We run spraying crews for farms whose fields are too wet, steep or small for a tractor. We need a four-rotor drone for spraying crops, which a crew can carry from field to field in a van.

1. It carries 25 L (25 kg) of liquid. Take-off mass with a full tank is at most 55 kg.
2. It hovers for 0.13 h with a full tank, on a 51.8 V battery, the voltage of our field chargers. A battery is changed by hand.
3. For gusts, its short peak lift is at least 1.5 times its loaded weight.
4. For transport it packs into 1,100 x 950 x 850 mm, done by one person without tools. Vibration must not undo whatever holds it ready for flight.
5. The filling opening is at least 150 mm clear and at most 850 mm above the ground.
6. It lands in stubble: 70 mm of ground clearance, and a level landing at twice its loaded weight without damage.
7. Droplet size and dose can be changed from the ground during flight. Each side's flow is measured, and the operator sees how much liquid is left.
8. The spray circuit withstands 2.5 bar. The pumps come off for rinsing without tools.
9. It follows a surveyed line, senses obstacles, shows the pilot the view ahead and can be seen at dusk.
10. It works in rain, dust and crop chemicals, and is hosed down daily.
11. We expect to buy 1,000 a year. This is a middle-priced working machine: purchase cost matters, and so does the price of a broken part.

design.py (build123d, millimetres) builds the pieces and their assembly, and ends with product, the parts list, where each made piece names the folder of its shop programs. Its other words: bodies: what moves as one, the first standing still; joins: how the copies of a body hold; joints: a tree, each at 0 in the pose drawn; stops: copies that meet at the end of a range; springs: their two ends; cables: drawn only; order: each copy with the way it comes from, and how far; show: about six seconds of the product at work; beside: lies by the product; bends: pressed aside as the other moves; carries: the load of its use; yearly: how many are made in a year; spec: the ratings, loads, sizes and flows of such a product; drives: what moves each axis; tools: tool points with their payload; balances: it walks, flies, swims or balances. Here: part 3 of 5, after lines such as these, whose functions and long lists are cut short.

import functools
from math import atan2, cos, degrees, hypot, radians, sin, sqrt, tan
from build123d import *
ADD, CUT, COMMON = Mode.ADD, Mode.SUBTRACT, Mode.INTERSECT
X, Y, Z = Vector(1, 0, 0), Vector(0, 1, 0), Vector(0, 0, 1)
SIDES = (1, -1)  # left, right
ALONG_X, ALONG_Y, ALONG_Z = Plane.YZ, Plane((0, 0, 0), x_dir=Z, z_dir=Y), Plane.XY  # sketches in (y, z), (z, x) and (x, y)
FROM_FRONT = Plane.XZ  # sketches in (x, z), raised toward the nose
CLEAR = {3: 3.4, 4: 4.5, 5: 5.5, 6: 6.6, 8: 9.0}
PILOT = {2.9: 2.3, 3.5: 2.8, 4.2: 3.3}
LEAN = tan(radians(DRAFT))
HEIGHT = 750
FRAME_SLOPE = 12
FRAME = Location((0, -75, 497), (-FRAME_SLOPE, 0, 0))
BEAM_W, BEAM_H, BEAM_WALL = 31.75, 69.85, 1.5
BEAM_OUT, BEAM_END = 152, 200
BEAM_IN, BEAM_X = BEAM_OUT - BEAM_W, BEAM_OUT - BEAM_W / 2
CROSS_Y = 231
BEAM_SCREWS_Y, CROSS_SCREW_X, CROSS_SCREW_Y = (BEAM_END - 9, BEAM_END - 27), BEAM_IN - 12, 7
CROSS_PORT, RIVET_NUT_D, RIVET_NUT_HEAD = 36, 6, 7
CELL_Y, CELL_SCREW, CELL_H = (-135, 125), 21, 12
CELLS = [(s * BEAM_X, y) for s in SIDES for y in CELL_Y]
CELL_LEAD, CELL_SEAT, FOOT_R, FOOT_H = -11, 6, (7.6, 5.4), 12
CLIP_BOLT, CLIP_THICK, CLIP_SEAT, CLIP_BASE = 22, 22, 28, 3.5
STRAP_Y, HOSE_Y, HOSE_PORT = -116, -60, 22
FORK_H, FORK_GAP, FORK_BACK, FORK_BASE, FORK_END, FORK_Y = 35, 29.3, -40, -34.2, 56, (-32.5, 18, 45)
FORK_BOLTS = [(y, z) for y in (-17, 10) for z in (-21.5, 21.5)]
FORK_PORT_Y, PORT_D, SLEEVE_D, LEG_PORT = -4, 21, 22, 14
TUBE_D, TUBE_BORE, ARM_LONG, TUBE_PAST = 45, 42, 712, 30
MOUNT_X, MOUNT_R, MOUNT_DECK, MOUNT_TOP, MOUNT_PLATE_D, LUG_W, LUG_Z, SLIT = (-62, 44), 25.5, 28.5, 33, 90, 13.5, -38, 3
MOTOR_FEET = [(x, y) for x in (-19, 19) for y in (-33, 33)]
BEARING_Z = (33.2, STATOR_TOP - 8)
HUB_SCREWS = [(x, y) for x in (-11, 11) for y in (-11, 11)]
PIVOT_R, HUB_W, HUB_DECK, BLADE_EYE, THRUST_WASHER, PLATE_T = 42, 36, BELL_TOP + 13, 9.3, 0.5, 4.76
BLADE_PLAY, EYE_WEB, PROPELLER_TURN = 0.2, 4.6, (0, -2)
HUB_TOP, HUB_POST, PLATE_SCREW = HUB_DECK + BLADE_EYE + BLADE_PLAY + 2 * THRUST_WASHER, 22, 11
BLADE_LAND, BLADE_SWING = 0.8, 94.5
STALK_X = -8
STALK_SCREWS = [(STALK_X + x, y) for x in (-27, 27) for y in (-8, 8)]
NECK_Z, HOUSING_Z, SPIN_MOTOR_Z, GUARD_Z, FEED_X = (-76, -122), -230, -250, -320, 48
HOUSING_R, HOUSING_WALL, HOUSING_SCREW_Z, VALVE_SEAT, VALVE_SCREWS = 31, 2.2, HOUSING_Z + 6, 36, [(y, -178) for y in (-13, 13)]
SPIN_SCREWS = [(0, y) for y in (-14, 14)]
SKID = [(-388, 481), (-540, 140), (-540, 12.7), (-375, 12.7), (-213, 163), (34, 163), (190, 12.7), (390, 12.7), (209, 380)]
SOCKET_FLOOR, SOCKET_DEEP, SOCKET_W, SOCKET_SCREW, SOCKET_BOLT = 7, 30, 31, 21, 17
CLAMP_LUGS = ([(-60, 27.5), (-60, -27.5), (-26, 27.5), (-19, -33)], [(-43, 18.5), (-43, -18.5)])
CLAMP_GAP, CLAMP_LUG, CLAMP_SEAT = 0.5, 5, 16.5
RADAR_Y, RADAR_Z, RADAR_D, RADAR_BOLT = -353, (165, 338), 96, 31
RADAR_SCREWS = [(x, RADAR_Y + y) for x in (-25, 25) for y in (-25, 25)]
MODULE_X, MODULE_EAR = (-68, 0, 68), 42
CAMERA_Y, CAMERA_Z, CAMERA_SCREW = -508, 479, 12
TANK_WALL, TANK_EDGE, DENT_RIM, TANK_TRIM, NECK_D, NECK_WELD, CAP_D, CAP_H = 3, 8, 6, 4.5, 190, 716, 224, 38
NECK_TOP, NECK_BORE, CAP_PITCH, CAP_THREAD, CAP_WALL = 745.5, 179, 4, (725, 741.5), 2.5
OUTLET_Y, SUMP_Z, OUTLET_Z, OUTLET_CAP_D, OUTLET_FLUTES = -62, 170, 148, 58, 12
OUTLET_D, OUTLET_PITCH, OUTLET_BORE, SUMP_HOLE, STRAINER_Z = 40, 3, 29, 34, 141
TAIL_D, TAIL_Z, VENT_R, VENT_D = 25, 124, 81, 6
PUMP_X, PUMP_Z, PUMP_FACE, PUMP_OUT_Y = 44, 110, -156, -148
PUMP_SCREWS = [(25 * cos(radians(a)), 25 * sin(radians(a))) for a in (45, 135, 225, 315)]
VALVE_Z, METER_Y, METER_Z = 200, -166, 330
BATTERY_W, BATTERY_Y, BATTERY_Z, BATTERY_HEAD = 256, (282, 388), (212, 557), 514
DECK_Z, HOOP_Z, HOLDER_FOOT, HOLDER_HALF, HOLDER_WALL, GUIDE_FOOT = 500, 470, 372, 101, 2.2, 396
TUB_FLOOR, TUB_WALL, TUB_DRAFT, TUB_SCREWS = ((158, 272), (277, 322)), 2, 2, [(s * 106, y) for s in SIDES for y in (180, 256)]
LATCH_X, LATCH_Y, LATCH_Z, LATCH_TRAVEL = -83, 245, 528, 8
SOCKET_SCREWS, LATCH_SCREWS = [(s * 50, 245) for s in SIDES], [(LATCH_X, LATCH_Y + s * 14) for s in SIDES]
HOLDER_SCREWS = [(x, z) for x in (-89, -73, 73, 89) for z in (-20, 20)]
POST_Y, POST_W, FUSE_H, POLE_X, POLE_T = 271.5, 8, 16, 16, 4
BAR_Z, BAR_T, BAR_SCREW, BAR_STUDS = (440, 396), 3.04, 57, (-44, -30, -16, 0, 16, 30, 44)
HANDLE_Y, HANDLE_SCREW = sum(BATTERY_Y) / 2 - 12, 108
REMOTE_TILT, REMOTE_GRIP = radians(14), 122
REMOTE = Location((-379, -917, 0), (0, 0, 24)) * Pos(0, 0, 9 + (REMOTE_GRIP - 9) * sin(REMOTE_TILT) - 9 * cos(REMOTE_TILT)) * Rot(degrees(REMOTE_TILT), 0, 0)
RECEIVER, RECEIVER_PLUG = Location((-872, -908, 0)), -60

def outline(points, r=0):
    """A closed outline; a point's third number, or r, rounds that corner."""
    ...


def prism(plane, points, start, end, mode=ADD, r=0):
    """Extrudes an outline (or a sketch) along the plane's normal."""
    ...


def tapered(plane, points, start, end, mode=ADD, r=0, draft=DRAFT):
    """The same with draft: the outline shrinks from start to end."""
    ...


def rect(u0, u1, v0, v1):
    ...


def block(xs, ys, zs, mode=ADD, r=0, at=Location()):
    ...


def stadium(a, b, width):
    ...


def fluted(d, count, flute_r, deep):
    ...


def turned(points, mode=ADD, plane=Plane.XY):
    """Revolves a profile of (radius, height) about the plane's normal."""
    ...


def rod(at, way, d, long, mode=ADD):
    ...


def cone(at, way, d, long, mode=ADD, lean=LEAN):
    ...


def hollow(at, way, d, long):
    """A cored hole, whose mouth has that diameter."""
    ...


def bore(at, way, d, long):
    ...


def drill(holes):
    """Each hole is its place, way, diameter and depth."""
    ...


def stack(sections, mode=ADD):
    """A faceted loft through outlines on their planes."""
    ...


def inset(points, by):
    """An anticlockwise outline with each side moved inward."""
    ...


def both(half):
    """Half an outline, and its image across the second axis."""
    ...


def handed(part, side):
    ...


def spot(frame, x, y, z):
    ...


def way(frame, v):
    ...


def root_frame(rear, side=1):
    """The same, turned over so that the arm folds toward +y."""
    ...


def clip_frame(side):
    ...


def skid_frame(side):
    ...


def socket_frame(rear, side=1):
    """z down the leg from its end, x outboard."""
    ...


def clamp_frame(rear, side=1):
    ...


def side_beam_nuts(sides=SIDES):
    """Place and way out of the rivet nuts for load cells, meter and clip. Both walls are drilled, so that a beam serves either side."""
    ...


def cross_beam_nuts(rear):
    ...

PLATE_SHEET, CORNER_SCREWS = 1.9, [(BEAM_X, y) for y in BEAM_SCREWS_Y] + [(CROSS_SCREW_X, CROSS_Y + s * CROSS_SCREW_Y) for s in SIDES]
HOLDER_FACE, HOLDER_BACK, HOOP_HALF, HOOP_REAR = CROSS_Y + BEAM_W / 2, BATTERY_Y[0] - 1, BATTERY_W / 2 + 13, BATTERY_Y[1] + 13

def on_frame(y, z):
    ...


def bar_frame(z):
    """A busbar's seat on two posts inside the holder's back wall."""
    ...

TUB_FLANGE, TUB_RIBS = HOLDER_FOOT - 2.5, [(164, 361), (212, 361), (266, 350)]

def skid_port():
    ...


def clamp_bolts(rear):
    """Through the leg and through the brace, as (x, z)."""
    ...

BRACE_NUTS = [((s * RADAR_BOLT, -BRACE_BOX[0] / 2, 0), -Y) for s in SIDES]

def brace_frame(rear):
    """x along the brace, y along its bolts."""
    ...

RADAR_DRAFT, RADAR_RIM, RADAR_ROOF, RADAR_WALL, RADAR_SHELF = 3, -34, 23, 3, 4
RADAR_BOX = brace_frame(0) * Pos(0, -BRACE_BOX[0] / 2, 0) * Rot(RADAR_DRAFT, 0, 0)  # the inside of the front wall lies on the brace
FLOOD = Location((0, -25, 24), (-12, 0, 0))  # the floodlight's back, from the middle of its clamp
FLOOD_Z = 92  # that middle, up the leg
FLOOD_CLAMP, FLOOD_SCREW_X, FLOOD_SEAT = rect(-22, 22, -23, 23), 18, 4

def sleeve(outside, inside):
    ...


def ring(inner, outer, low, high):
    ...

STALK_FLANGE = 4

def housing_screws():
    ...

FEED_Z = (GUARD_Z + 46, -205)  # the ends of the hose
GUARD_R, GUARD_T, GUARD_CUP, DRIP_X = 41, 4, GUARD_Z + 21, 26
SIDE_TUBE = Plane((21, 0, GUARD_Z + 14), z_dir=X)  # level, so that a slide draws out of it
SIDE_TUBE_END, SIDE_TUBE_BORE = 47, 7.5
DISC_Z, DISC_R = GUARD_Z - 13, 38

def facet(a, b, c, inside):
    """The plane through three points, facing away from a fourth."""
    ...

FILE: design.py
def faceted(facets, inside, depth, edge, twin=True):
    """The convex body within the facets (and their twins on the right), sunk by depth, with round edges."""
    with BuildPart(mode=Mode.PRIVATE) as body:
        with Locations(inside):
            Box(1000, 1000, 1000)
        for at, out in (facet(*f, inside) for f in facets):
            for s in SIDES if twin and abs(out.X) > 1e-6 else (1,):
                normal = Vector(s * out.X, out.Y, out.Z)
                split(bisect_by=Plane(Vector(s * at.X, at.Y, at.Z) - normal * (depth + edge), z_dir=normal), keep=Keep.BOTTOM)
        offset(amount=edge, kind=Kind.ARC)
    return body.part


def level(a, b):
    """A facet that runs straight across, through two points (y, z)."""
    return (0, *a), (0, *b), (50, *a)


@functools.cache
def tank_body(depth=0.0):
    """The tank's outside, or with depth its inside. The neck runs past its trim line."""
    seat, edge = BEAM_H / 2 + CELL_H, TANK_EDGE - depth
    shoulders = [level(on_frame(0, seat), on_frame(100, seat)), level((80, 513), (152, 528)), level((-256, 580), (-246, 650)), level((167, 530), (167, 646)),
                 ((158, -160, 630), (158, 115, 630), (158, 0, 530)), ((158, -165, 630), (131, -197, 648), (130, -231, 593)), ((131, -197, 648), (130, -231, 593), (62, -246, 648)),
                 ((158, 114, 630), (125, 168, 646), (158, 114, 530)), ((158, -165, 631), (158, 115, 636), (120, -80, 674)),
                 level((-246, 648), (-80, 676)), level((-80, 676), (100, 706)), level((168, 646), (108, 704)), ((158, 112, 636), (125, 168, 646), (92, 100, 704))]
    ridge = [level((-236, 662), (-100, 692)), level((-247, 644), (-236, 662)), ((34, -236, 662), (44, -110, 690), (56, -240, 636)), level((-60, 600), (-60, 700)), level((-260, 625), (0, 625))]
    belly = [((116, 0, 400), (116, 100, 400), (116, 0, 500)), level(on_frame(-170, 0), on_frame(-170, 50)), level(on_frame(209, 0), on_frame(209, 50)),
             level(on_frame(-190, -20), on_frame(-80, -31)), level((-150, 490), (-10, 425)), level((-10, 435), (125, 470)), level((-260, 600), (150, 600))]
    flare = [[spot(FRAME, *p) for p in ((116, 0, BEAM_H / 2), (116, 50, BEAM_H / 2), (119.5, 0, seat))], level(on_frame(-170, BEAM_H / 2), on_frame(-173.5, seat)), level(on_frame(207, 0), on_frame(207, 50)),
             level(on_frame(0, 10), on_frame(50, 10)), level((-10, 438), (125, 473)), level((-240, 598), (160, 548))]
    sump = [((112, 0, 200), (112, 100, 200), (112, 0, 300)), level((-131, 200), (-140, 480)), level((-8, 200), (-2, 400)), ((112, -88, 300), (74, -134, 300), (112, -88, 400)),
            ((112, -60, 246), (112, -20, 246), (46, -60, SUMP_Z)), level((-131, 200), (-98, SUMP_Z)), level((-8, 196), (-28, SUMP_Z)), level((-100, SUMP_Z), (0, SUMP_Z)), level((-150, 520), (0, 520))]
    scoop = [level((-250, 636), (-100, 659)), ((54, -250, 636), (62, -110, 658), (34, -250, 690)), ((104, -230, 640), (108, -90, 660), (134, -230, 690)),
             ((62, -128, 656), (108, -96, 660), (62, -96, 700)), level((-300, 720), (0, 720)), level((-300, 600), (-300, 700))]
    notch = [((147, -116, 606), (147, -55, 606), (134, -90, 540)), ((147, -116, 604), (147, -55, 606), (170, -90, 621)), ((147, -116, 606), (140, -165, 560), (170, -124, 608)),
             ((147, -55, 606), (140, -8, 535), (170, -48, 608)), ((200, 0, 500), (200, 50, 500), (200, 0, 600)), level((-200, 500), (0, 500))]
    with BuildPart(mode=Mode.PRIVATE) as body:
        add(faceted(shoulders, (0, -40, 610), depth, edge))
        r, top = NECK_D / 2 - depth, NECK_WELD + TANK_TRIM - depth
        turned([(0, 655), (r + 30, 655), (r + 30, 665 - 0.33 * depth), (r + 6, 697 - 0.57 * depth), (r, 708 - 0.27 * depth), (r, top), (0, top)])
        for facets, inside in ((scoop, (85, -170, 700)), (notch, (180, -85, 570))):
            dent = faceted(facets, inside, -depth, 4 + depth, twin=False)
            add([dent, handed(dent, -1)], mode=CUT)
            fillet(body.edges(Select.NEW), DENT_RIM - depth)  # the powder doesn't fill a sharp rim
        add(faceted(ridge, (0, -150, 650), depth, edge))
        add(faceted(belly, (0, -40, 520), depth, edge))
        add(faceted(flare, (0, -40, 540), depth, edge))
        add(faceted(sump, (0, -70, 330), depth, edge))
        for x, y in CELLS:  # dimples for the feet
            turned([(0, -1), (FOOT_R[0] + 0.2 + depth, -1), (FOOT_R[1] + depth, FOOT_H + depth, 1.5 + depth), (0, FOOT_H + depth)], CUT, Plane(FRAME * Pos(x, y, seat)))
    return body.part


def make_tank():
    with BuildPart() as tank:
        add(tank_body())
        add(tank_body(TANK_WALL), mode=CUT)
        block((-200, 200), (-300, 300), (NECK_WELD, HEIGHT), CUT)
        bore((0, OUTLET_Y, SUMP_Z), Z, SUMP_HOLE, TANK_WALL + 1)
    return tank.part


# The threaded ends are pieces of their own, welded to the moulding
NECK_OUTSIDE = [(NECK_D / 2, NECK_WELD), (NECK_D / 2, CAP_THREAD[0] - 6), (92.4, CAP_THREAD[0] - 6), (92.4, CAP_THREAD[0]), (NECK_D / 2, CAP_THREAD[0]),
                (NECK_D / 2, CAP_THREAD[1] - 2.6), (92.4, CAP_THREAD[1]), (92.4, NECK_TOP)]
NECK_INSIDE = [(NECK_BORE / 2 + 1.3, NECK_WELD), (NECK_BORE / 2 + 1, CAP_THREAD[0] - 6), (NECK_BORE / 2, CAP_THREAD[1]), (NECK_BORE / 2 - 0.1, NECK_TOP)]
SPOUT_OUTSIDE = [(OUTLET_D / 2 - 2, OUTLET_Z), (OUTLET_D / 2, OUTLET_Z + 2), (OUTLET_D / 2, OUTLET_Z + 14), (18, OUTLET_Z + 14), (18, SUMP_Z - 3), (25, SUMP_Z - 3), (25, SUMP_Z),
                 (SUMP_HOLE / 2 - 0.3, SUMP_Z), (SUMP_HOLE / 2 - 0.3, SUMP_Z + TANK_WALL)]
SPOUT_INSIDE = [(OUTLET_BORE / 2, OUTLET_Z), (OUTLET_BORE / 2, SUMP_Z + TANK_WALL)]


def make_filler_neck():
    return sleeve(NECK_OUTSIDE, NECK_INSIDE)


def make_spout():
    return sleeve(SPOUT_OUTSIDE, SPOUT_INSIDE)


def cap_body(wall=0.0):
    """The cap's outside, or the room inside a wall, with a degree of draft."""
    with BuildPart(mode=Mode.PRIVATE) as body:
        loft([ALONG_Z.offset(z) * fluted(d - 2 * wall, 14, 40 + wall, 3.5) for z, d in ((HEIGHT - CAP_H, CAP_D), (HEIGHT - wall, CAP_D - 1.4))], ruled=True)
        turned([(CAP_D / 2 - 5, HEIGHT), (CAP_D / 2 + 1, HEIGHT - 3), (CAP_D / 2 + 1, HEIGHT)], CUT)
    return body.part


CAP_CORE = NECK_D / 2 - 0.541 * CAP_PITCH


def make_tank_cap():
    under, (low, end) = HEIGHT - CAP_WALL, CAP_THREAD
    with BuildPart() as cap:
        add(cap_body())
        add(cap_body(CAP_WALL), mode=CUT)
        turned([(CAP_CORE, under), (CAP_CORE, end), (NECK_D / 2, end), (NECK_D / 2, low), (NECK_D / 2 + 3, low), (NECK_D / 2 + 3.3, under)])
        bore((VENT_R, 0, under), Z, VENT_D, CAP_WALL)  # for the vent valve
    return cap.part


OUTLET_CAP_OUTSIDE = [(OUTLET_CAP_D / 2, OUTLET_Z - 14), (OUTLET_CAP_D / 2, OUTLET_Z + 14)]
OUTLET_CAP_INSIDE = [(13, OUTLET_Z - 14), (13, STRAINER_Z), (18.38, STRAINER_Z), (18.38, OUTLET_Z - 1), (OUTLET_D / 2, OUTLET_Z - 1), (OUTLET_D / 2, OUTLET_Z + 14)]


def make_outlet_cap():
    """A union nut, captive on the strainer's tail: it draws the pumps to the spout, and lets them go by hand."""
    low, top = (z for _, z in OUTLET_CAP_OUTSIDE)
    with BuildPart() as cap:
        turned([*OUTLET_CAP_OUTSIDE, *OUTLET_CAP_INSIDE[::-1]])
        prism(ALONG_Z, fluted(OUTLET_CAP_D + 2, OUTLET_FLUTES, 4, 2.5), low, top, COMMON)
    return cap.part


STRAINER_TOP = OUTLET_Z + 44


def strainer_room(mode=CUT):
    turned([(0, TAIL_Z), (10.6, TAIL_Z), (9.8, STRAINER_TOP - 2), (0, STRAINER_TOP - 2)], mode)


def make_strainer():
    seat = OUTLET_Z - 2
    with BuildPart() as slots:
        for z in range(OUTLET_Z + 6, STRAINER_TOP - 4, 3):
            turned([(9.5, z - 0.45), (14, z - 0.9), (14, z + 0.9), (9.5, z + 0.45)])
        for turn in (0, 90):
            block((-15, 15), (-1.2, 1.2), (OUTLET_Z, STRAINER_TOP), CUT, at=Rot(0, 0, turn))
    with BuildPart() as strainer:
        turned([(0, TAIL_Z), (TAIL_D / 2 - 0.1, TAIL_Z), (TAIL_D / 2 + 0.1, STRAINER_Z), (18, STRAINER_Z), (18, seat), (13.8, seat + 0.2), (12.6, seat + 6), (11.8, STRAINER_TOP - 0.4), (0, STRAINER_TOP)])
        strainer_room()
        add(slots.part, mode=CUT)
    return strainer.part


PUMP_AXES = [Plane((s * PUMP_X, PUMP_FACE - OUTLET_Y, 0), x_dir=X, z_dir=Y) for s in SIDES]
PUMP_BACK, PUMP_R, PUMP_THROAT, MANIFOLD_H = 18, 25, 14, 27


def pump_pockets(inner, outer, boss, web=0):
    """The pockets that thin a ring between the bosses of the pump's screws."""
    with BuildSketch(mode=Mode.PRIVATE) as pockets:
        Circle(outer)
        Circle(inner, mode=CUT)
        with PolarLocations(25, 4, start_angle=45):
            Rectangle(16, boss, mode=CUT)
        if web:  # for the outlet
            add(outline(rect(-web / 2, web / 2, -40, 0)), mode=CUT)
        fillet(pockets.vertices(), 1)
    return pockets.sketch


def manifold_section(wall=0.0):
    with BuildSketch(mode=Mode.PRIVATE) as section:
        with Locations(*((0, s * PUMP_X) for s in SIDES)):
            Circle(PUMP_R - wall)
        Rectangle(MANIFOLD_H - 2 * wall, 2 * PUMP_X)
    return section.sketch


def pump_rooms(front, mode=CUT):
    """The impellers' chambers, which open to the front, or the suction room, which opens to the back."""
    long = PUMP_BACK - PUMP_AXES[0].origin.Y
    for axis in PUMP_AXES:
        if front:
            turned([(0, 0), (21.7, 0), (21.7, 1.6), (19.1, 1.6), (18.9, PUMP_THROAT), (0, PUMP_THROAT)], mode, axis)
            tapered(axis, pump_pockets(22.8, 26.6, 6.6, 8.6), 0, 13.4, mode)
            for x, y in PUMP_SCREWS:
                cone(spot(axis.location, x, y, 0), Y, PILOT[2.9] + 0.1, 14, mode)
        else:
            turned([(0, PUMP_THROAT), (8, PUMP_THROAT), (8, PUMP_THROAT + 3), (20.8, PUMP_THROAT + 2, 1.2), (21.6, long), (0, long)], mode, axis)
    if not front:
        tapered(ALONG_Y, rect(3.4 - MANIFOLD_H / 2, MANIFOLD_H / 2 - 3.4, -PUMP_X, PUMP_X), PUMP_BACK, -9.5, mode)

def make_pump_body():
    """One manifold and two pump chambers; its origin is under the outlet, on the pumps' level."""
    top, out, high = OUTLET_Z - 14.5 - PUMP_Z, PUMP_OUT_Y - OUTLET_Y, MANIFOLD_H / 2
    long = PUMP_BACK - PUMP_AXES[0].origin.Y
    with BuildPart() as body:
        prism(ALONG_X, [(PUMP_BACK, high), (-12.5, high, 4), (-13.5, 0), (-12.5, -high, 4), (PUMP_BACK, -high)], -PUMP_X, PUMP_X)
        cone((0, 0, 0), Z, TAIL_D + 6, top)
        for axis in PUMP_AXES:
            turned([(0, 0), (29, 0), (29, 15), (PUMP_R, 15.8), (PUMP_R, 50), (PUMP_R - 1.5, 52), (PUMP_R - 1.5, 77), (PUMP_R, 79), (PUMP_R, long), (0, long)], plane=axis)
            turned([(0, 20), (6.4, 20), (6.1, 40), (4.2, 40), (4.05, 52), (0, 52)], plane=Plane((axis.origin.X, out, 0)))
        for front in (True, False):
            pump_rooms(front)
        for axis in PUMP_AXES:
            block((-1, 1), (-9, 9), (PUMP_THROAT, PUMP_THROAT + 3), at=axis.location)  # bridge for the spindle
            cone(axis.offset(PUMP_THROAT).origin, Y, 8, 7)
            bore(axis.offset(PUMP_THROAT).origin, Y, 4.1, 5.5)
            hollow((axis.origin.X, out, 52), -Z, 6.3, 38)
        turned([(0, 0), (10.6, 0), (10.8, TAIL_Z - PUMP_Z), (TAIL_D / 2 + 0.05, TAIL_Z - PUMP_Z), (TAIL_D / 2 + 0.2, top), (0, top)], CUT)
    return body.part


def make_manifold_lid():
    """Welded onto the back of the pump body."""
    with BuildPart() as lid:
        prism(ALONG_Y, manifold_section(), PUMP_BACK, PUMP_BACK + 3)
        prism(ALONG_Y, manifold_section(3.6) - manifold_section(5.4), PUMP_BACK - 2, PUMP_BACK)
    return lid.part


# Pump parts stand along z, from the body's face toward the front
CAN_OUTSIDE = [(18.4, -1.5), (18.85, -1), (18.85, 0), (29, 0), (29, 4), (13.45, 4), (13.45, 35.5), (12.95, 36)]
CAN_INSIDE = [(12, -1.5), (12, 28), (1.98, 28), (1.98, 33.5), (0, 33.5)]


def make_pump_can():
    """Keeps the liquid from the stator."""
    with BuildPart() as can:
        turned([*CAN_OUTSIDE, (0, CAN_OUTSIDE[-1][1]), *CAN_INSIDE[::-1]])
        for x, y in PUMP_SCREWS:
            bore((x, y, 0), Z, 3.2, 4)
    return can.part


ROTOR_BUSH, ROTOR_MAGNET = (4.1, 8, -12.2, 27.7), (8, 21, 5, 26)  # bore, diameter and ends
THRUST_RING = (*ROTOR_BUSH[:2], -PUMP_THROAT, 1.5 - PUMP_THROAT)  # the bush's end runs on it
IMPELLER_R, IMPELLER_DISC, VANE_GAP = 17.5, (-4.5, -2.3), 0.7


def make_impeller():
    """Moulded round the magnet and onto its carbon bush, so that no liquid reaches the magnet."""
    (low, high), hub = IMPELLER_DISC, ROTOR_BUSH[1] / 2
    with BuildPart() as impeller:
        turned([(hub, low), (hub + 1.4, low), (hub + 1.5, 3), (9.8, 3), (9.9, low), (IMPELLER_R, low), (IMPELLER_R, high), (11.75, high), (11.45, 27.2), (hub, 27.2)])
        for turn in range(0, 360, 60):
            tapered(Plane(Rot(0, 0, turn) * Pos(13.7, 0, 0) * Rot(0, 0, 35)), rect(-3.9, 3.9, -0.8, 0.8), low, VANE_GAP - PUMP_THROAT)
        add(ring(*ROTOR_MAGNET), mode=CUT)
    return impeller.part


COVER_R, COVER_Z, COVER_SEAT = 30, (4, 49), 8
COVER_HOLES = [((0, COVER_R, 36), -Y, 8, 13)]
PLUG_LONG = 34  # how far the lead's plug stands out of the cover


def cover_rooms(mode=CUT):
    """The stator's seat, and the pockets round it."""
    low, top = COVER_Z
    turned([(0, low), (21.3, low), (21.05, 27), (20, 27), (19.8, top - 7), (0, top - 7)], mode)
    tapered(ALONG_Z, pump_pockets(23.2, 27.8, 10.6), low, top - 4, mode)


def make_pump_cover(drilled=True):
    low, top = COVER_Z
    with BuildPart() as cover:
        turned([(0, low), (COVER_R, low), (COVER_R - 0.5, top - 2), (COVER_R - 2.5, top), (19.6, top), (19.4, top - 4), (9.2, top - 4), (9, top - 2.6), (0, top - 2.6)])
        cover_rooms()
        for x, y in PUMP_SCREWS:
            bore((x, y, low), Z, 3.2, COVER_SEAT - low)
            turned([(0, COVER_SEAT), (2.9, COVER_SEAT), (3.3, top), (0, top)], CUT, Plane((x, y, 0)))
        drill(COVER_HOLES * drilled)
    return cover.part


METER_SHEET, METER_BEND, METER_FACE, STRAP_HALF, STRAP_EDGE = 1.9, 2.5, METER_Y - 14, BEAM_OUT - 2, STRAP_Y - 10
METER_KNEE = Vector(0, METER_FACE, on_frame(0, -BEAM_H / 2)[1] - (METER_FACE - on_frame(0, -BEAM_H / 2)[0]) * tan(radians(FRAME_SLOPE)))
METER_PLATE = [(STRAP_HALF, METER_KNEE.Z - 14, 3), (110, METER_KNEE.Z - 20), (30, METER_KNEE.Z - 32, 10), (22, METER_Z - 22, 5)]
METER_SCREWS = [(s * 12, METER_Z) for s in SIDES]


def make_meter_bracket():
    """A strap under both side beams, bent down to a plate from which the flow meter hangs."""
    under, t = -BEAM_H / 2, METER_SHEET
    inner = (METER_FACE - t, METER_KNEE.Z - t * tan(radians(45 - FRAME_SLOPE / 2)), METER_BEND)
    with BuildPart() as bracket:
        prism(ALONG_X, [(METER_FACE, 290), (METER_FACE, METER_KNEE.Z, METER_BEND + t), on_frame(STRAP_EDGE, under), on_frame(STRAP_EDGE, under - t), inner, (METER_FACE - t, 290)], -STRAP_HALF, STRAP_HALF)
        prism(FROM_FRONT, both([(STRAP_HALF, 520), *METER_PLATE]), 150, 230, COMMON)
        for s in SIDES:
            bore(spot(FRAME, s * BEAM_X, STRAP_Y, under), way(FRAME, -Z), 4.6, t)
        for x, z in METER_SCREWS:
            bore((x, METER_FACE, z), -Y, CLEAR[4], t)
    return bracket.part


# ---------------------------------------------------------------- bought units

def make_screw(name):
    """ISO 4762, ISO 7380, ISO 4026 and tapping screws, by their names."""
    kind, size = name.split()
    d, long = map(float, size.lstrip("M").split("x"))
    head, high = {"ISO4762": ({3: 5.5, 4: 7, 5: 8.5, 6: 10, 8: 13}.get(d), d), "ISO7380": ({3: 5.7, 4: 7.6, 5: 9.5, 6: 10.5, 8: 14}.get(d), 0.55 * d), "ISO4026": (d, 0), "TAPPING": (1.9 * d, 0.83 * d)}[kind]
    r, tip = head / 2, (0.1 * d, 0.8 * d) if kind == "TAPPING" else (0.38 * d, 0.12 * d)
    crown = {"ISO4762": [(r, 0), (r, 0.9 * high), (0.9 * r, high)], "ISO4026": []}.get(kind, [(r, 0), (r, 0.2 * high), (0.8 * r, 0.65 * high), (0.45 * r, high)])
    with BuildPart() as screw:
        turned([(0, -long), (tip[0], -long), (d / 2, tip[1] - long), (d / 2, 0), *crown, (0, high)])
        with BuildSketch(ALONG_Z.offset(high)):
            RegularPolygon({"ISO4762": 0.45, "ISO4026": 0.28}.get(kind, 0.34) * d, 6)
        extrude(amount=-0.45 * d, mode=CUT)
    return screw.part


def make_nut(d, flats, hexagon, high):
    with BuildPart() as nut:
        with BuildSketch():
            RegularPolygon(flats / 2, 6, major_radius=False)
        extrude(amount=hexagon)
        rod((0, 0, 0), Z, 0.94 * flats, high)
        bore((0, 0, 0), Z, d, high)
    return nut.part


def make_shoulder_screw(d, long, thread, thread_long, head, head_high):
    with BuildPart() as screw:
        turned([(0, -long - thread_long), (thread / 2, -long - thread_long), (thread / 2, -long), (d / 2 - 0.02, -long), (d / 2 - 0.02, 0), (head / 2, 0), (head / 2, head_high - 0.4), (head / 2 - 0.4, head_high), (0, head_high)])
        with BuildSketch(ALONG_Z.offset(head_high)):
            RegularPolygon(0.29 * d, 6)
        extrude(amount=-0.6 * head_high, mode=CUT)
    return screw.part


def solid_of(profile):
    with BuildPart() as part:
        turned(profile)
    return part.part


def make_o_ring(inner, cord):
    with BuildPart() as seal:
        Torus((inner + cord) / 2, cord / 2)
    return seal.part


def make_tip_lamp():
    with BuildPart() as lamp:
        turned([(0, 0), (21, 0), (21, 7), (18, 10.5), (10, 12), (0, 12)])
        with Locations((0, 0, 10)), PolarLocations(18, 12):
            Box(8, 2.5, 5, mode=CUT)
    return lamp.part


def make_rod_antenna():
    with BuildPart() as antenna:
        turned([(0, -212), (3.5, -212), (4.5, -209), (5.5, -40), (9, -30), (14, -24), (14, -15), (0, -15)])
        bore((-20, 0, 0), X, TUBE_D, 40)
    return antenna.part


def make_gnss_antenna():
    return solid_of([(0, -12), (5, -12), (5, 0), (20, 0), (17, 70), (15, 72), (0, 72)])


def make_rubber_neck():
    top, low = NECK_Z
    return solid_of([(0, top + 9), (4, top + 9), (4, top), (17, top), (17, top - 6), (22, top - 12), (22, top - 30), (16, low + 8), (18, low), (4, low), (4, low - 9), (0, low - 9)])


def make_spin_motor():
    with BuildPart() as motor:
        turned([(2.55, GUARD_Z), (20, GUARD_Z), (20, SPIN_MOTOR_Z), (0, SPIN_MOTOR_Z), (0, SPIN_MOTOR_Z - 6), (2.55, SPIN_MOTOR_Z - 6), (2.55, SPIN_MOTOR_Z - 14), (12.1, SPIN_MOTOR_Z - 14), (12.1, GUARD_Z + 14), (2.55, GUARD_Z + 14)])
        for x, y in SPIN_SCREWS:
            bore((x, y, GUARD_Z), Z, 3, 8)
            bore((x, y, SPIN_MOTOR_Z), -Z, 3, 8)
    return motor.part


def make_spin_rotor():
    low = GUARD_Z - 11
    with BuildPart() as rotor:
        rod((0, 0, low), Z, 5, SPIN_MOTOR_Z - 6.1 - low)
        rod((0, 0, GUARD_Z + 14.1), Z, 24, SPIN_MOTOR_Z - GUARD_Z - 28.2)
        block((2, 3), (-3, 3), (low, low + 6), CUT)
        bore((0, 0, low), Z, 3, 8)
    return rotor.part


def make_drip_valve():
    with BuildPart() as valve:
        block((VALVE_SEAT, VALVE_SEAT + 3), (-18, 18), (-188, -168), r=1)
        block((VALVE_SEAT + 2, FEED_X), (-8, 8), (-185, -171))
        rod((FEED_X, 0, -205), Z, 15, 72)
        rod((FEED_X, 0, -150), Z, 21, 14)
        rod((FEED_X, 0, -215), Z, 8.2, 92)
        bore((FEED_X, 0, -215), Z, 6, 92)
        drill(((VALVE_SEAT, y, z), X, 3.2, 3) for y, z in VALVE_SCREWS)
    return valve.part


def make_check_valve():
    return solid_of([(3.2, -8), (8.3, -8), (8.3, 0), (9, 0), (12, 6), (12, 26), (9, 32), (4.1, 32), (4.1, 44), (3.2, 44)])


def make_hose_tail():
    """A barb under a wing nut, which lets the pump's hose go by hand."""
    with BuildPart() as tail:
        turned([(0, -32), (4.1, -32), (4.1, -13), (11, -13), (11, -1), (0, -1)])
        block((-16, 16), (-2, 2), (-12, -3))
        turned([(0, -33), (2.8, -33), (2.8, -8), (8.3, -8), (8.3, 0), (0, 0)], CUT)
    return tail.part


def make_flow_meter():
    with BuildPart() as meter:
        prism(ALONG_Y, rect(-24, 24, -60, 60), -14, 14, r=8)
        for s in SIDES:
            rod((s * PUMP_X, 0, -38), Z, 12, 16)
            rod((s * 58, 0, 8), X * s, 12, 16)
            bore((s * 12, -14, 0), Y, 4, 9)
    return meter.part


LUGS = {"Cable lug": (16, 8, 4), "Arm lead lug": (6, 5.5, 2), "Nose lead lug": (2.5, 4.3, 1.5)}  # the lead's section, the barrel's diameter and grams


def make_cable_lug(name):
    with BuildPart() as lug:
        prism(ALONG_Z, stadium((0, 0), (0, -5), 10), 0, 1.5)
        rod((0, -8, 4), -Y, LUGS[name][1], 8)
        block((-2, 2), (-10, -7), (0, 3))
        bore((0, 0, 0), Z, 5.3, 1.5)
    return lug.part


def make_load_cell():
    with BuildPart() as cell:
        block((-12, 12), (-CELL_SCREW - 7, CELL_SCREW + 7), (0, 5), r=4)
        block((-12, 12), (-13, 13), (5, CELL_H), r=3)
        for s in SIDES:
            bore((0, s * CELL_SCREW, 0), Z, CLEAR[4], 5)
        bore((0, 0, 0), Z, CLEAR[5], CELL_H)
        bore((0, 0, 0), Z, 9.5, CELL_SEAT)
    return cell.part


def make_tank_foot():
    return sleeve([(FOOT_R[0], 0), (FOOT_R[1] + 0.3, FOOT_H - 1.5)], [(2.5, 0), (2.5, FOOT_H - 1.5)])


def make_radar():
    with BuildPart() as radar:
        turned([(0, RADAR_Z[0]), (RADAR_D / 2 - 1, RADAR_Z[0], 8), (RADAR_D / 2, RADAR_Z[1] - 34), (RADAR_D / 2 + 3, RADAR_Z[1] - 32), (RADAR_D / 2 + 3, RADAR_Z[1] - 4), (RADAR_D / 2, RADAR_Z[1]), (0, RADAR_Z[1])])
        for x, y in RADAR_SCREWS:
            bore((x, y - RADAR_Y, RADAR_Z[1]), -Z, 4, 9)
    return radar.part


def make_camera():
    with BuildPart() as camera:
        prism(ALONG_X, rect(-14, 12, -22, 0), -18, 18, r=3)
        rod((0, -14, -11), -Y, 15, 6)
        for s in SIDES:
            bore((s * CAMERA_SCREW, 0, 0), -Z, 3, 6)
    return camera.part


def make_floodlight():
    with BuildPart() as lamp:
        prism(ALONG_Y, rect(-53, 53, -32, 32), -16, 0, r=4)
        prism(ALONG_Y, rect(-51, 51, -30, 30), -16, -14.5, CUT, r=2.5)
        for s in SIDES:
            bore((0, 0, -22 + s * 12), -Y, 4, 9)
    return lamp.part


def make_floodlight_lens():
    with BuildPart() as lens:
        prism(ALONG_Y, rect(-51, 51, -30, 30), -16.5, -14.5, r=2.5)
    return lens.part


def make_module():
    with BuildPart() as module:
        prism(ALONG_Y, rect(-35, 35, -31, 31), 0, 20, r=5)
        prism(ALONG_Y, stadium((-MODULE_EAR, 0), (MODULE_EAR, 0), 12), 0, 2.5)
        for k in range(-3, 4):
            block((8 * k - 1, 8 * k + 1), (20, 25), (-28, 28))
        block((-13, 13), (-4.4, 0), (-6, 6))
        for s in SIDES:
            bore((0, 0, s * MODULE_EAR), Y, 3.2, 2.5)
    return module.part


def make_edge_grommet(hole, wall=BEAM_WALL + 0.1):
    """Its flange lies on z = 0, and its lip snaps behind the wall."""
    r = hole / 2
    return solid_of([(r - 2, 2), (r + 1.8, 2), (r + 1.8, 0), (r, 0), (r, -wall), (r + 0.7, -wall), (r - 0.6, -wall - 1.8), (r - 2, -wall - 1.8)])


def make_rivet_nut():
    r = RIVET_NUT_D / 2
    return solid_of([(2.2, 0), (RIVET_NUT_HEAD / 2, 0), (r, -0.5), (r, -8), (2, -8), (2, -2.5), (2.2, -2.5)])


def make_vent_valve():
    r = VENT_D / 2
    return solid_of([(2.25, 0), (r + 0.2, 0), (r + 0.2, -CAP_WALL), (5, -CAP_WALL), (5, -4), (3.2, -4), (2.8, -13), (2.25, -13)])


def make_tube_plug():
    r = SIDE_TUBE_BORE / 2 + 0.2
    return solid_of([(0, -12), (r - 0.6, -12), (r, -10), (r, 0), (5.5, 0), (5.5, 1.5), (0, 1.5)])


def make_pump_plug():
    return solid_of([(0, -8), (4, -8), (4, 0), (6, 0), (6, 5), (5, 5), (5, 22), (4, PLUG_LONG), (0, PLUG_LONG)])


def make_ear_clamp():
    with BuildPart() as clamp:
        rod((0, 0, -2.5), Z, 12.6, 5)
        block((5, 8.5), (-2, 2), (-2.5, 2.5), r=1)
        bore((0, 0, -2.5), Z, 11.6, 5)
    return clamp.part


def make_terminal_fuse():
    return solid_of([(2.5, 0), (7, 0), (7, FUSE_H), (2.5, FUSE_H), (2.5, FUSE_H + 9), (0, FUSE_H + 9), (0, 11), (2.5, 11)])


def make_battery_socket():
    with BuildPart() as socket:
        block((-60, 60), (226, 264), (DECK_Z, DECK_Z + 4), r=6)
        block((-42, 42), (228, 262), (DECK_Z + 4, BATTERY_HEAD + 4), r=4)
        block((-28, 28), (234, 256), (DECK_Z - 8, DECK_Z), r=3)
        add([Pos(s * POLE_X, 0, 0) * make_socket_blade() for s in SIDES], mode=CUT)
        drill(((x, y, DECK_Z), Z, 4.6, 4) for x, y in SOCKET_SCREWS)
    return socket.part


def make_socket_blade():
    """One pole of the socket; its lead is crimped on below."""
    with BuildPart(mode=Mode.PRIVATE) as blade:
        block((-POLE_T / 2, POLE_T / 2), (235, 255), (DECK_Z - 8, BATTERY_HEAD + 18))
    return blade.part


LATCH_AT = Pos(LATCH_X, LATCH_Y, LATCH_Z)


def make_battery_latch():
    with BuildPart() as case:
        block((-15, 15), (-20, 20), (DECK_Z - LATCH_Z, DECK_Z - LATCH_Z + 4), r=4, at=LATCH_AT)
        block((-15, 15), (-8, 8), (DECK_Z - LATCH_Z, 8), r=2, at=LATCH_AT)
        block((-15, 15), (-4.1, 4.1), (-3.1, 3.1), CUT, at=LATCH_AT)
        block((-LATCH_TRAVEL, 3), (-6.1, 6.1), (-5.1, 5.1), CUT, at=LATCH_AT)
        drill(((x, y, DECK_Z), Z, 4.6, 4) for x, y in LATCH_SCREWS)
    return case.part


def make_latch_bolt():
    """The battery pushes its bevel aside on the way down."""
    with BuildPart() as bolt:
        prism(Plane(LATCH_AT * FROM_FRONT.location), [(-18, -3), (23, -3), (23, -2.2), (16.5, 3), (-18, 3)], -4, 4)
        block((0, 3), (-6, 6), (-5, 5), at=LATCH_AT)
        turned([(0, 17), (5, 17), (5, 24), (9, 26), (9, 30, 2), (0, 30)], plane=Plane(LATCH_AT.position, z_dir=-X))
    return bolt.part


def make_battery():
    """A ribbed pack with bumpers at its corners, a vented band that rests on the hoop, and a head with two end caps and the plug."""
    half, (front, rear), (low, top), cap = BATTERY_W / 2, BATTERY_Y, BATTERY_Z, BATTERY_W / 2 + 11
    with BuildPart() as battery:
        block((3 - half, half - 3), (front + 3, rear - 3), (low + 3, HOOP_Z), r=5)
        for s in SIDES:
            for k in range(5):
                block((s * (half - 5.5), s * half), (front + 22 + 14 * k, front + 29 + 14 * k), (low + 14, HOOP_Z - 10), CUT)
            for ys in ((front, front + 19), (rear - 19, rear)):
                for zs in ((low - 3, low + 38), (GUIDE_FOOT - 6, HOOP_Z)):  # the upper ones run in the guides
                    block((s * (half - 20), s * half), ys, zs, r=6)
        for k in range(-7, 8):
            for y in (front, rear - 5.5):
                block((13 * k - 3.5, 13 * k + 3.5), (y, y + 5.5), (low + 26, HOOP_Z - 10), CUT)
        block((-half - 5, half + 5), (front, rear + 4), (HOOP_Z, BATTERY_HEAD), r=8)
        block((30 - half, half - 30), (front - 3, rear + 3), (BATTERY_HEAD, top - 13))
        for k in range(7):
            block((30 - half, half - 30), (front + 5 + 15 * k, front + 9 + 15 * k), (top - 14, top - 9))
        for s in SIDES:
            plan = rect(*sorted((s * (half - 32), s * cap)), front - 6, rear + 6)
            stack([(ALONG_Z.offset(z), [(*p, 4) for p in inset(plan, by)]) for z, by in ((BATTERY_HEAD - 4, 4), (BATTERY_HEAD + 2, 0), (top - 9, 0), (top, 7))])
            for k in range(8):
                for z in (480, 494):
                    block((s * (half + 2), s * cap), (front + 13 + 11 * k, front + 19 + 11 * k), (z, z + 8), CUT)
            for z in (521, 529, 537):
                block((s * (cap - 1), s * cap), (front + 12, rear - 12), (z, z + 2), CUT)
            for y in (front + 3, rear - 3):  # the caps' screws, in their wells
                turned([(0, -1), (2.4, -1.5), (3, -3), (4, -3), (4, 1), (0, 1)], CUT, Plane((s * cap, y, top - 15), z_dir=X * s))
            bore((s * HANDLE_SCREW, HANDLE_Y, top), -Z, 4, 11)
        prism(ALONG_X, [(222, BATTERY_HEAD + 4), (front, BATTERY_HEAD + 4), (front, top - 13), (236, top - 13), (222, top - 24)], -66, 66)
        for s in SIDES:
            block((s * POLE_X - POLE_T / 2, s * POLE_X + POLE_T / 2), (234.8, 255.2), (BATTERY_HEAD + 4, BATTERY_HEAD + 19), CUT)
        block((16, 24), (-4.5, 4.5), (-3.3, 4), CUT, at=LATCH_AT)  # for the latch
    return battery.part


def make_battery_handle():
    y, top, half = HANDLE_Y, BATTERY_Z[1], BATTERY_W / 2 - 18
    with BuildPart() as handle:
        with BuildSketch(Plane((0, y, 0), x_dir=X, z_dir=-Y)):
            with BuildLine():
                ThreePointArc((-half + 12, top), (0, top + 26), (half - 12, top))
                Polyline((half - 12, top), (half + 4, top), (half + 4, top + 4), (half - 10, top + 6))
                ThreePointArc((half - 10, top + 6), (0, top + 33), (-half + 10, top + 6))
                Polyline((-half + 10, top + 6), (-half - 4, top + 4), (-half - 4, top), (-half + 12, top))
            make_face()
        extrude(amount=12, both=True)
        for s in SIDES:
            bore((s * HANDLE_SCREW, y, top), Z, CLEAR[4], 3)
            bore((s * HANDLE_SCREW, y, top + 3), Z, 8.5, 8)
    return handle.part


REMOTE_PLAN = both([(108, -94, 20), (118, -REMOTE_GRIP, 14), (196, -REMOTE_GRIP, 46), (192, 78, 50)])
REMOTE_STICK, REMOTE_KEYS = (148, 16), ((134, -36), (126, -64))


def make_remote_case():
    """The dark shell with its grips, gimbals, keys, aerials and stand."""
    with BuildPart() as case:
        prism(ALONG_Z, REMOTE_PLAN, 0, 44)
        fillet(case.edges().group_by(Axis.Z)[0] + case.edges().group_by(Axis.Z)[-1], 9)
        block((-30, 30), (-96, -90), (19, 27), CUT)
        floor = lambda y: (y, -(REMOTE.position.Z + y * sin(REMOTE_TILT)) / cos(REMOTE_TILT))
        prism(ALONG_X, [(20, 0), floor(44), floor(52), (36, 0)], -50, 50)
        for s in SIDES:
            turned([(0, 44), (26, 44), (26, 52), (20, 55), (4, 50), (4, 66), (7, 68), (7, 80), (0, 80)], plane=Plane((s * REMOTE_STICK[0], REMOTE_STICK[1], 0)))
            for x, y in REMOTE_KEYS:
                rod((s * x, y, 44), Z, 17, 7)
            turned([(0, 0), (8, 0), (8, 30), (10, 32), (10, 146), (7, 150), (0, 150)], plane=Plane((s * 120, 70, 28), z_dir=(0, cos(radians(15)), sin(radians(15)))))
    return case.part


def make_remote_face():
    with BuildPart() as face:
        prism(ALONG_Z, both([(104, -84), (122, -88, 8), (172, -88, 30), (182, 68, 40)]), 44, 48)
        block((-115, 115), (-64, 62), (46, 48), CUT, r=4)
        for s in SIDES:
            bore((s * REMOTE_STICK[0], REMOTE_STICK[1], 44), Z, 52, 4)
            for x, y in REMOTE_KEYS:
                bore((s * x, y, 44), Z, 17, 4)
    return face.part


def make_receiver():
    """A cone on a stepped foot, with its plug on the side."""
    plug = Rot(0, 0, RECEIVER_PLUG)
    with BuildPart() as receiver:
        turned([(0, 0), (35, 0), (38, 3), (38, 14), (40.5, 16), (40.5, 27), (33, 35), (28.5, 108), (25, 112), (21, 112), (20, 110.5), (0, 110.5)])
        block((30, 44), (-13, 13), (0, 17), r=3, at=plug)
        prism(Plane(plug * ALONG_X.location), stadium((-5, 8), (5, 8), 10), 44, 54)
        prism(Plane(plug * ALONG_X.location), stadium((-5, 8), (5, 8), 7), 49, 54, CUT)
    return receiver.part


# ---------------------------------------------------------------- places, bodies, joins and order of assembly

PLACES, BODIES, JOINS, JOINTS, STOPS, DRIVES, SPRINGS, BENDS = {}, {"frame": []}, [], [], [], [], [], []
HOME = Location()
SIDE_NAME, END_NAME = {1: "left", -1: "right"}, ("front", "rear")
ARMS = [(rear, side) for rear in (0, 1) for side in SIDES]


def xyz(v):
    return [round(c, 4) for c in v]


def put(name, places, out=Z, travel=60, body="frame"):
    """Places copies of a piece, and gives their step of the assembly."""
    names = []
    for place in places if isinstance(places, list) else [places]:
        PLACES.setdefault(name, []).append(place)
        names.append(last(name))
    BODIES.setdefault(body, []).extend(names)
    return {"put": names, "from": xyz(out), "travel": travel}


def last(name, back=0):
    return f"{name}-{len(PLACES[name]) - back}"


def facing(frame, at, out):
    return frame * Plane(Vector(at), z_dir=out).location


def screws(name, frame, spots, out, body="frame", travel=45):
    return put(name, [facing(frame, at, out) for at in spots], way(frame, out), travel, body)


def together(*steps):
    return {**steps[0], "put": [name for step in steps for name in step["put"]]}


def group(name, steps, out, travel):
    return [{"group": name, "steps": steps}, {"put": ["@" + name], "from": xyz(out), "travel": travel}]


def join(a, b, how):
    JOINS.append([*(last(name) if name in PLACES else name for name in (a, b)), how])


def joint(name, kind, on, at, axis, **more):
    JOINTS.append({"name": name, "type": kind, "on": on, "moves": name, "at": xyz(at), "axis": xyz(axis), **more})


def arm_name(rear, side):
    return f"{END_NAME[rear]} {SIDE_NAME[side]}"


def fuse_high(pole, stud):
    """The nose's lead starts from a fuse on the middle stud of the positive bar."""
    return FUSE_H * (pole > 0 and stud == 0)


def lug_on(pole, stud):
    """The socket's lead ends on one stud of a bar, the nose's on the middle one, and the arms' on the others."""
    return {POLE_X * pole: "Cable lug", 0: "Nose lead lug"}.get(stud, "Arm lead lug")


def fittings(beam, frame, nuts, grommet, at, out):
    """The rivet nuts and the grommet of the beam that was placed last."""
    steps = []
    for place, face in nuts:
        steps.append(screws("Rivet nut", frame, [place], face, travel=12))
        join("Rivet nut", beam, "crimp")  # pulled with a setting tool
    steps.append(screws(grommet, frame, [at], out, travel=12))
    join(grommet, beam, "snap")
    return steps


def frame_steps():
    def rail(side):
        beam = FRAME * Pos(side * BEAM_X, 0, 0)
        steps = [put("Side beam", beam), *fittings("Side beam", beam, side_beam_nuts([side]), "Hose grommet", (0, HOSE_Y, -BEAM_H / 2), -Z)]
        steps += [put(f"Corner block {arm_name(rear, side)}", FRAME, way(FRAME, Y if rear else -Y), 50) for rear in (0, 1)]
        return steps + [screws("Beam screw", FRAME, [(side * BEAM_X, e * y, -BEAM_H / 2) for y in BEAM_SCREWS_Y for e in SIDES], -Z)]

    steps = rail(1)
    for rear, e in ((0, -1), (1, 1)):
        name, beam = f"Cross beam {END_NAME[rear]}", FRAME * Pos(0, e * CROSS_Y, 0) * Rot(0, 0, e * 90)
        steps += [put(name, beam, -X, 40), *fittings(name, beam, cross_beam_nuts(rear), "Port grommet", (BEAM_W / 2, 0, 0), X)]
    steps += group("right rail", rail(-1), -X, 40)
    corners, top = [(s, e) for s in SIDES for e in SIDES], BEAM_H / 2 + PLATE_SHEET
    steps += [screws("Beam screw", FRAME, [(s * x, e * y, -BEAM_H / 2) for s, e in corners for x, y in CORNER_SCREWS[2:]], -Z),
              put("Corner plate", [FRAME * Pos(0, 0, top - PLATE_SHEET * (s == e)) * Rot(180 * (e < 0), 180 * (s < 0), 0) for s, e in corners], way(FRAME, Z)),
              screws("Plate screw", FRAME, [(s * x, e * y, top) for s, e in corners for x, y in CORNER_SCREWS], Z)]
    for rear, side in ARMS:
        root = root_frame(rear, side)
        fork = [put("Hinge fork", root), screws("Port sleeve", root, [(FORK_BACK, FORK_PORT_Y, 0)], X, travel=20)]
        join("Port sleeve", "Hinge fork", "glue")
        steps += [*group(f"{arm_name(rear, side)} fork", fork, way(root, X), 60), screws("Fork screw, thread lock", root, [(FORK_BASE, y, z) for y, z in FORK_BOLTS], X, travel=140)]
    for side in SIDES:
        steps.append(screws("Leg sleeve", socket_frame(0, side), [(0, 0, -SOCKET_FLOOR)], Z, travel=20))
        join("Leg sleeve", f"Corner block {arm_name(0, side)}", "glue")
        clip, reach, up = clip_frame(side)
        steps.append(put("Arm clip", clip, X * side))
        for u in SIDES:
            for v in SIDES:
                steps.append(put("Clip pad", facing(clip, (reach + 17.5, 0, u * up + v * CLIP_SEAT), Z * v), way(clip, X), 40))
                join("Clip pad", "Arm clip", "glue")
                BENDS.append([last("Clip pad"), f"Arm band-{ARMS.index((int(u < 0), side)) + 1}"])
        steps.append(screws("Button screw M4", clip, [(CLIP_BASE - LEAN * (CLIP_BOLT - 4), y, 0) for y in (-CLIP_BOLT, CLIP_BOLT)], X))
    steps += [put("Load cell", [FRAME * Pos(x, y, BEAM_H / 2) for x, y in CELLS], way(FRAME, Z)),
              screws("Button screw M4", FRAME, [(x, y + s * CELL_SCREW, BEAM_H / 2 + 5) for x, y in CELLS for s in SIDES], Z)]
    meter = [put("Meter bracket", HOME), put("Flow meter", Pos(0, METER_Y, METER_Z), Y), screws("Short button screw M4", HOME, [(x, METER_FACE - METER_SHEET, z) for x, z in METER_SCREWS], -Y)]
    steps += [*group("meter", meter, way(FRAME, -Z), 40), screws("Short button screw M4", FRAME, [(s * BEAM_X, STRAP_Y, -BEAM_H / 2 - METER_SHEET) for s in SIDES], -Z)]
    bars = [put("Busbar post", [Pos(s * BAR_SCREW, 0, 0) for s in SIDES])]
    for z, pole in zip(BAR_Z, SIDES):
        bar, studs = bar_frame(z), [x for x in BAR_STUDS if x != -POLE_X * pole]
        seats = [(x, BAR_T + fuse_high(pole, x)) for x in studs]
        studded = [put("Busbar", bar), screws("Terminal screw", bar, [(x, 0, 0) for x in studs], -Z)] + ([put("Terminal fuse", bar * Pos(0, 0, BAR_T), -Y, 20)] if pole > 0 else [])
        bars += [*group(f"busbar {len(PLACES['Busbar'])}", studded, -Y, 30), screws("Tapping screw 2.9", bar, [(s * BAR_SCREW, 0, BAR_T) for s in SIDES], Z, travel=20),
                 together(*(put(lug_on(pole, x), bar * Pos(x, 0, seat) * Rot(0, 0, 180 * (x == POLE_X * pole)), -Y, 20) for x, seat in seats)),
                 screws("Locknut M5", bar, [(x, 0, seat + 1.5) for x, seat in seats], Z, travel=20)]
    holder = [put("Battery holder", HOME), *group("busbars", bars, -Z, 130), screws("Tapping screw 3.5", HOME, [(s * BAR_SCREW, POST_Y, DECK_Z) for s in SIDES], Z),
              together(put("Battery socket", HOME), put("Socket blade", [Pos(s * POLE_X, 0, 0) for s in SIDES])),
              together(put("Battery latch", HOME), put("Battery latch bolt", HOME, body="battery latch")),
              screws("Tapping screw 4.2", HOME, [(x, y, DECK_Z + 4) for x, y in SOCKET_SCREWS + LATCH_SCREWS], Z)]
    joint("battery latch", "slide", "frame", (LATCH_X, LATCH_Y, LATCH_Z), X, range=[-LATCH_TRAVEL, 0], holds_by=[last("Battery latch"), last("Battery latch bolt")])
    steps += group("battery holder", holder, way(FRAME, Y), 150)
    steps += [screws(name, FRAME, [(x, HOLDER_FACE + y, z) for x, z in HOLDER_SCREWS], Y, travel=20) for name, y in (("Holder washer", 3), ("Button screw M4", 4))]
    return steps + [put("Holder tub", HOME, -Z, 30), screws("Tapping screw 3.5", HOME, [(x, y, TUB_FLANGE) for x, y in TUB_SCREWS], -Z)]


def gear_steps():
    def skid(side):
        port, inward = skid_port()
        steps = [put("Skid", skid_frame(side)), screws("Lead grommet", skid_frame(side), [port], -inward, travel=12)]
        join("Lead grommet", "Skid", "snap")
        for rear in (0, 1):
            socket = socket_frame(rear, side)
            steps += [put("Leg socket", socket, way(socket, -Z), 45), screws("Leg bolt", socket, [(SOCKET_W / 2, 0, SOCKET_BOLT)], X), screws("Locknut M5", socket, [(-SOCKET_W / 2, 0, SOCKET_BOLT)], -X)]
        at = skid_frame(side) * Pos(0, SKID[1][0], FLOOD_Z)
        lamp = [put("Floodlight", at * FLOOD), put("Floodlight lens", at * FLOOD, way(at * FLOOD, -Y)), put("Floodlight bracket", at, way(at * FLOOD, Y)),
                screws("Button screw M4", at * FLOOD, [(0, FLOOD_SEAT, -22 + s * 12) for s in SIDES], Y)]
        steps += [*group(f"{SIDE_NAME[side]} floodlight", lamp, -Y, 50), put("Floodlight strap", at, Y, 30), screws("Tapping screw 3.5", at, [(s * FLOOD_SCREW_X, 4.5, 0) for s in SIDES], Y)]
        join("Floodlight lens", "Floodlight", "glue")  # they are bought as one sealed unit
        join("Floodlight strap", "Skid", "clamp")
        join("Floodlight bracket", "Skid", "clamp")
        return steps

    def shell(rear, side, face):
        """face: 1 is the shell toward the nose. The one behind it is of the other hand, turned round."""
        name, frame = f"Brace clamp {arm_name(rear, side * face)}", brace_frame(rear)
        step = put(name, frame * Pos(side * clamp_frame(rear).position.X, 0, 0) * Rot(0, 0, 180 * (face < 0)), way(frame, Y * -face), 35)
        join(name, f"Skid-{SIDES.index(side) + 1}", "clamp")  # the brace hangs on its own bolts
        return step

    def bolts(rear, side):
        frame, steps = brace_frame(rear) * Pos(side * clamp_frame(rear).position.X, 0, 0), []
        for bolt, nut, spots, seat in (("Brace bolt", "Locknut M4", clamp_bolts(rear), CLAMP_SEAT), ("Clamp bolt", "Locknut M3", CLAMP_LUGS[rear], CLAMP_LUG)):
            steps += [screws(bolt, frame, [(side * x, -seat, z) for x, z in spots], -Y), screws(nut, frame, [(side * x, seat, z) for x, z in spots], Y, travel=20)]
        return steps

    steps = skid(1)
    for rear in (0, 1):
        steps += [shell(rear, 1, -1), put(f"Brace {END_NAME[rear]}", brace_frame(rear), way(brace_frame(rear), -Y), 35), shell(rear, 1, 1), *bolts(rear, 1)]
    for at, out in BRACE_NUTS:
        steps.append(screws("Rivet nut", brace_frame(0), [at], out, travel=12))
        join("Rivet nut", "Brace front", "crimp")  # pulled with a setting tool
    steps += [shell(0, -1, -1), *group("right skid", skid(-1), way(brace_frame(0), -Y), 35), shell(0, -1, 1), *bolts(0, -1), shell(1, -1, -1), shell(1, -1, 1), *bolts(1, -1)]
    radar = [put("Radar bracket", RADAR_BOX), put("Radar", Pos(0, RADAR_Y, 0), -Z), screws("Button screw M4", HOME, [(x, y, RADAR_Z[1] + RADAR_SHELF) for x, y in RADAR_SCREWS], Z)]
    steps += [*group("radar", radar, way(brace_frame(0), Z), 70), screws("Button screw M4", brace_frame(0), [(x, y - RADAR_WALL, z) for (x, y, z), _ in BRACE_NUTS], -Y)]
    return group("landing gear", steps, -Z, 80) + [screws("Socket screw M5", socket_frame(*arm), [(0, s * SOCKET_SCREW, 0) for s in SIDES], Z, travel=22) for arm in ARMS]

def motor_steps(name, drive, spun, arm, rotor):
    up = way(drive, Z)

    def bearing(z):
        step = together(put("Bearing outer ring", drive * Pos(0, 0, z), -up, 45, arm), put("Bearing inner ring", drive * Pos(0, 0, z), body=rotor))
        join("Bearing outer ring", "Motor base", "press")
        return step

    steps = [put("Motor base", drive, body=arm), bearing(BEARING_Z[1]), put("Outer spacer", drive * Pos(0, 0, BEARING_Z[0] + 9), -up, 40, arm),
             put("Inner spacer", drive * Pos(0, 0, BEARING_Z[0] + 9), -up, 40, rotor), bearing(BEARING_Z[0]),
             together(put("Stator core", drive, up, 40, arm), put("Stator winding", drive, body=arm))]
    bell = [put("Motor bell", spun, body=rotor), put("Magnet ring", spun, -up, 40, rotor), put("Motor shaft", drive, up, 60, rotor)]
    steps += group(f"{name} bell", bell, up, 60)
    steps += [put("Thrust washer", drive * Pos(0, 0, BEARING_Z[0] - 1.6), -up, 20, rotor), screws("Thrust screw, thread lock", drive, [(0, 0, BEARING_Z[0] - 1.6)], -Z, rotor)]
    join("Stator core", "Motor base", "glue")
    join("Magnet ring", "Motor bell", "glue")
    join("Motor shaft", "Motor bell", "press")
    joint(rotor, "hinge", arm, drive.position, up)
    DRIVES.append({"joint": rotor, "by": [last("Stator core"), last("Magnet ring")], "rated": 7, "peak": 16, "speed": 24000})
    return group(f"{name} motor", steps, up, 40) + [screws("Motor screw, thread lock", drive, [(x, y, MOUNT_DECK) for x, y in MOTOR_FEET], -Z, arm)]


def propeller_steps(name, drive, rotor, hand):
    hub, up = drive * Rot(0, 0, 90), way(drive, Z)
    steps = [put("Propeller hub", hub, up, 30, rotor), screws("Hub screw, thread lock", hub, [(x, y, HUB_DECK - 4) for x, y in HUB_SCREWS], Z, rotor)]
    for k, turn in enumerate((0, 180)):
        pivot, blade = hub * Rot(0, 0, turn) * Pos(PIVOT_R, 0, HUB_DECK), f"{name} blade {k + 1}"
        piece = "Blade CCW" if hand > 0 else "Blade CW"
        steps += [put("Pivot bush", pivot, up, 30, rotor), put("Blade washer", pivot, up, 30, rotor), put(piece, pivot * Pos(0, 0, THRUST_WASHER + BLADE_EYE / 2), up, 30, blade),
                  put("Friction ring", pivot * Pos(0, 0, THRUST_WASHER + (3 * BLADE_EYE + EYE_WEB) / 4 + BLADE_PLAY / 2), up, 30, blade),
                  put("Blade washer", pivot * Pos(0, 0, THRUST_WASHER + BLADE_EYE + BLADE_PLAY), up, 30, rotor)]
        join("Friction ring", piece, "press")  # stretched over the eye's boss
        joint(blade, "hinge", rotor, pivot.position, up, range=[-BLADE_SWING, BLADE_SWING], holds_by=[last("Blade washer"), last("Friction ring")])
        STOPS.extend({"joint": blade, "at": s * BLADE_SWING, "between": [last(piece), last("Propeller hub")]} for s in SIDES)
    top = HUB_TOP + PLATE_T
    return steps + [put("Hub plate", hub * Pos(0, 0, HUB_TOP), up, 30, rotor), screws("Button screw M4", hub, [(s * PLATE_SCREW, 0, top) for s in SIDES], Z, rotor),
                    screws("Pivot washer", hub, [(s * PIVOT_R, 0, top) for s in SIDES], Z, rotor), screws("Pivot bolt, thread lock", hub, [(s * PIVOT_R, 0, top + 1.6) for s in SIDES], Z, rotor)]


def atomizer_steps(side, drive, arm):
    at, down, disc = drive * Pos(STALK_X, 0, 0), way(drive, -Z), f"{SIDE_NAME[side]} atomizer disc"
    steps = [put("Stalk bracket", at, down, 30, arm), screws("Socket screw M4", drive, [(x, y, LUG_Z - STALK_FLANGE) for x, y in STALK_SCREWS], -Z, arm),
             screws("Insert M8", at, [(0, 0, NECK_Z[0])], -Z, arm)]
    join("Insert M8", "Stalk bracket", "press")  # knurled, and set with heat
    steps.append(put("Rubber neck", at, down, 30, arm))
    housing = [put("Atomizer housing", at, body=arm), screws("Insert M8", at, [(0, 0, NECK_Z[1])], Z, arm), put("Atomizer driver", at * Pos(0, 0, NECK_Z[1] - 63), down, 110, arm)]
    join("Insert M8", "Atomizer housing", "press")  # the same
    join("Atomizer driver", "Atomizer housing", "glue")
    head = [together(put("Atomizer motor", at, body=arm), put("Atomizer motor rotor", at, body=disc)), put("Atomizer floor", at, -down, 30, arm),
            screws("Socket screw M3", at, [(x, y, SPIN_MOTOR_Z + 3) for x, y in SPIN_SCREWS], Z, arm)]
    housing += [put("Drip valve", at, way(at, X), 30, arm), screws("Tapping screw 2.9", at, [(VALVE_SEAT + 3, y, z) for y, z in VALVE_SCREWS], X, arm)]
    housing += [*group(f"{disc} head", head, down, 40), *(screws("Tapping screw 2.9", at, [seat], out, arm) for seat, out in housing_screws()),
                put("Feed hose", at * Pos(FEED_X, 0, FEED_Z[0]), down, 30, arm), put("Disc guard", at, down, 60, arm), screws("Socket screw M3", at, [(x, y, GUARD_Z - GUARD_T) for x, y in SPIN_SCREWS], -Z, arm),
                screws("Tube plug", at, [SIDE_TUBE.offset(SIDE_TUBE_END).origin], X, arm),
                put("Spray disc", at, down, 30, disc), screws("Disc screw, thread lock", at, [(0, 0, DISC_Z)], -Z, disc)]
    join("Tube plug", "Disc guard", "press")
    join("Feed hose", "Disc guard", "press")
    join("Feed hose", "Drip valve", "press")
    joint(disc, "hinge", arm, at.position, down)
    DRIVES.append({"joint": disc, "by": [last("Atomizer motor"), last("Atomizer motor rotor")], "rated": 0.06, "peak": 0.15, "speed": 84000})
    return steps + group(f"{SIDE_NAME[side]} atomizer", housing, down, 30)
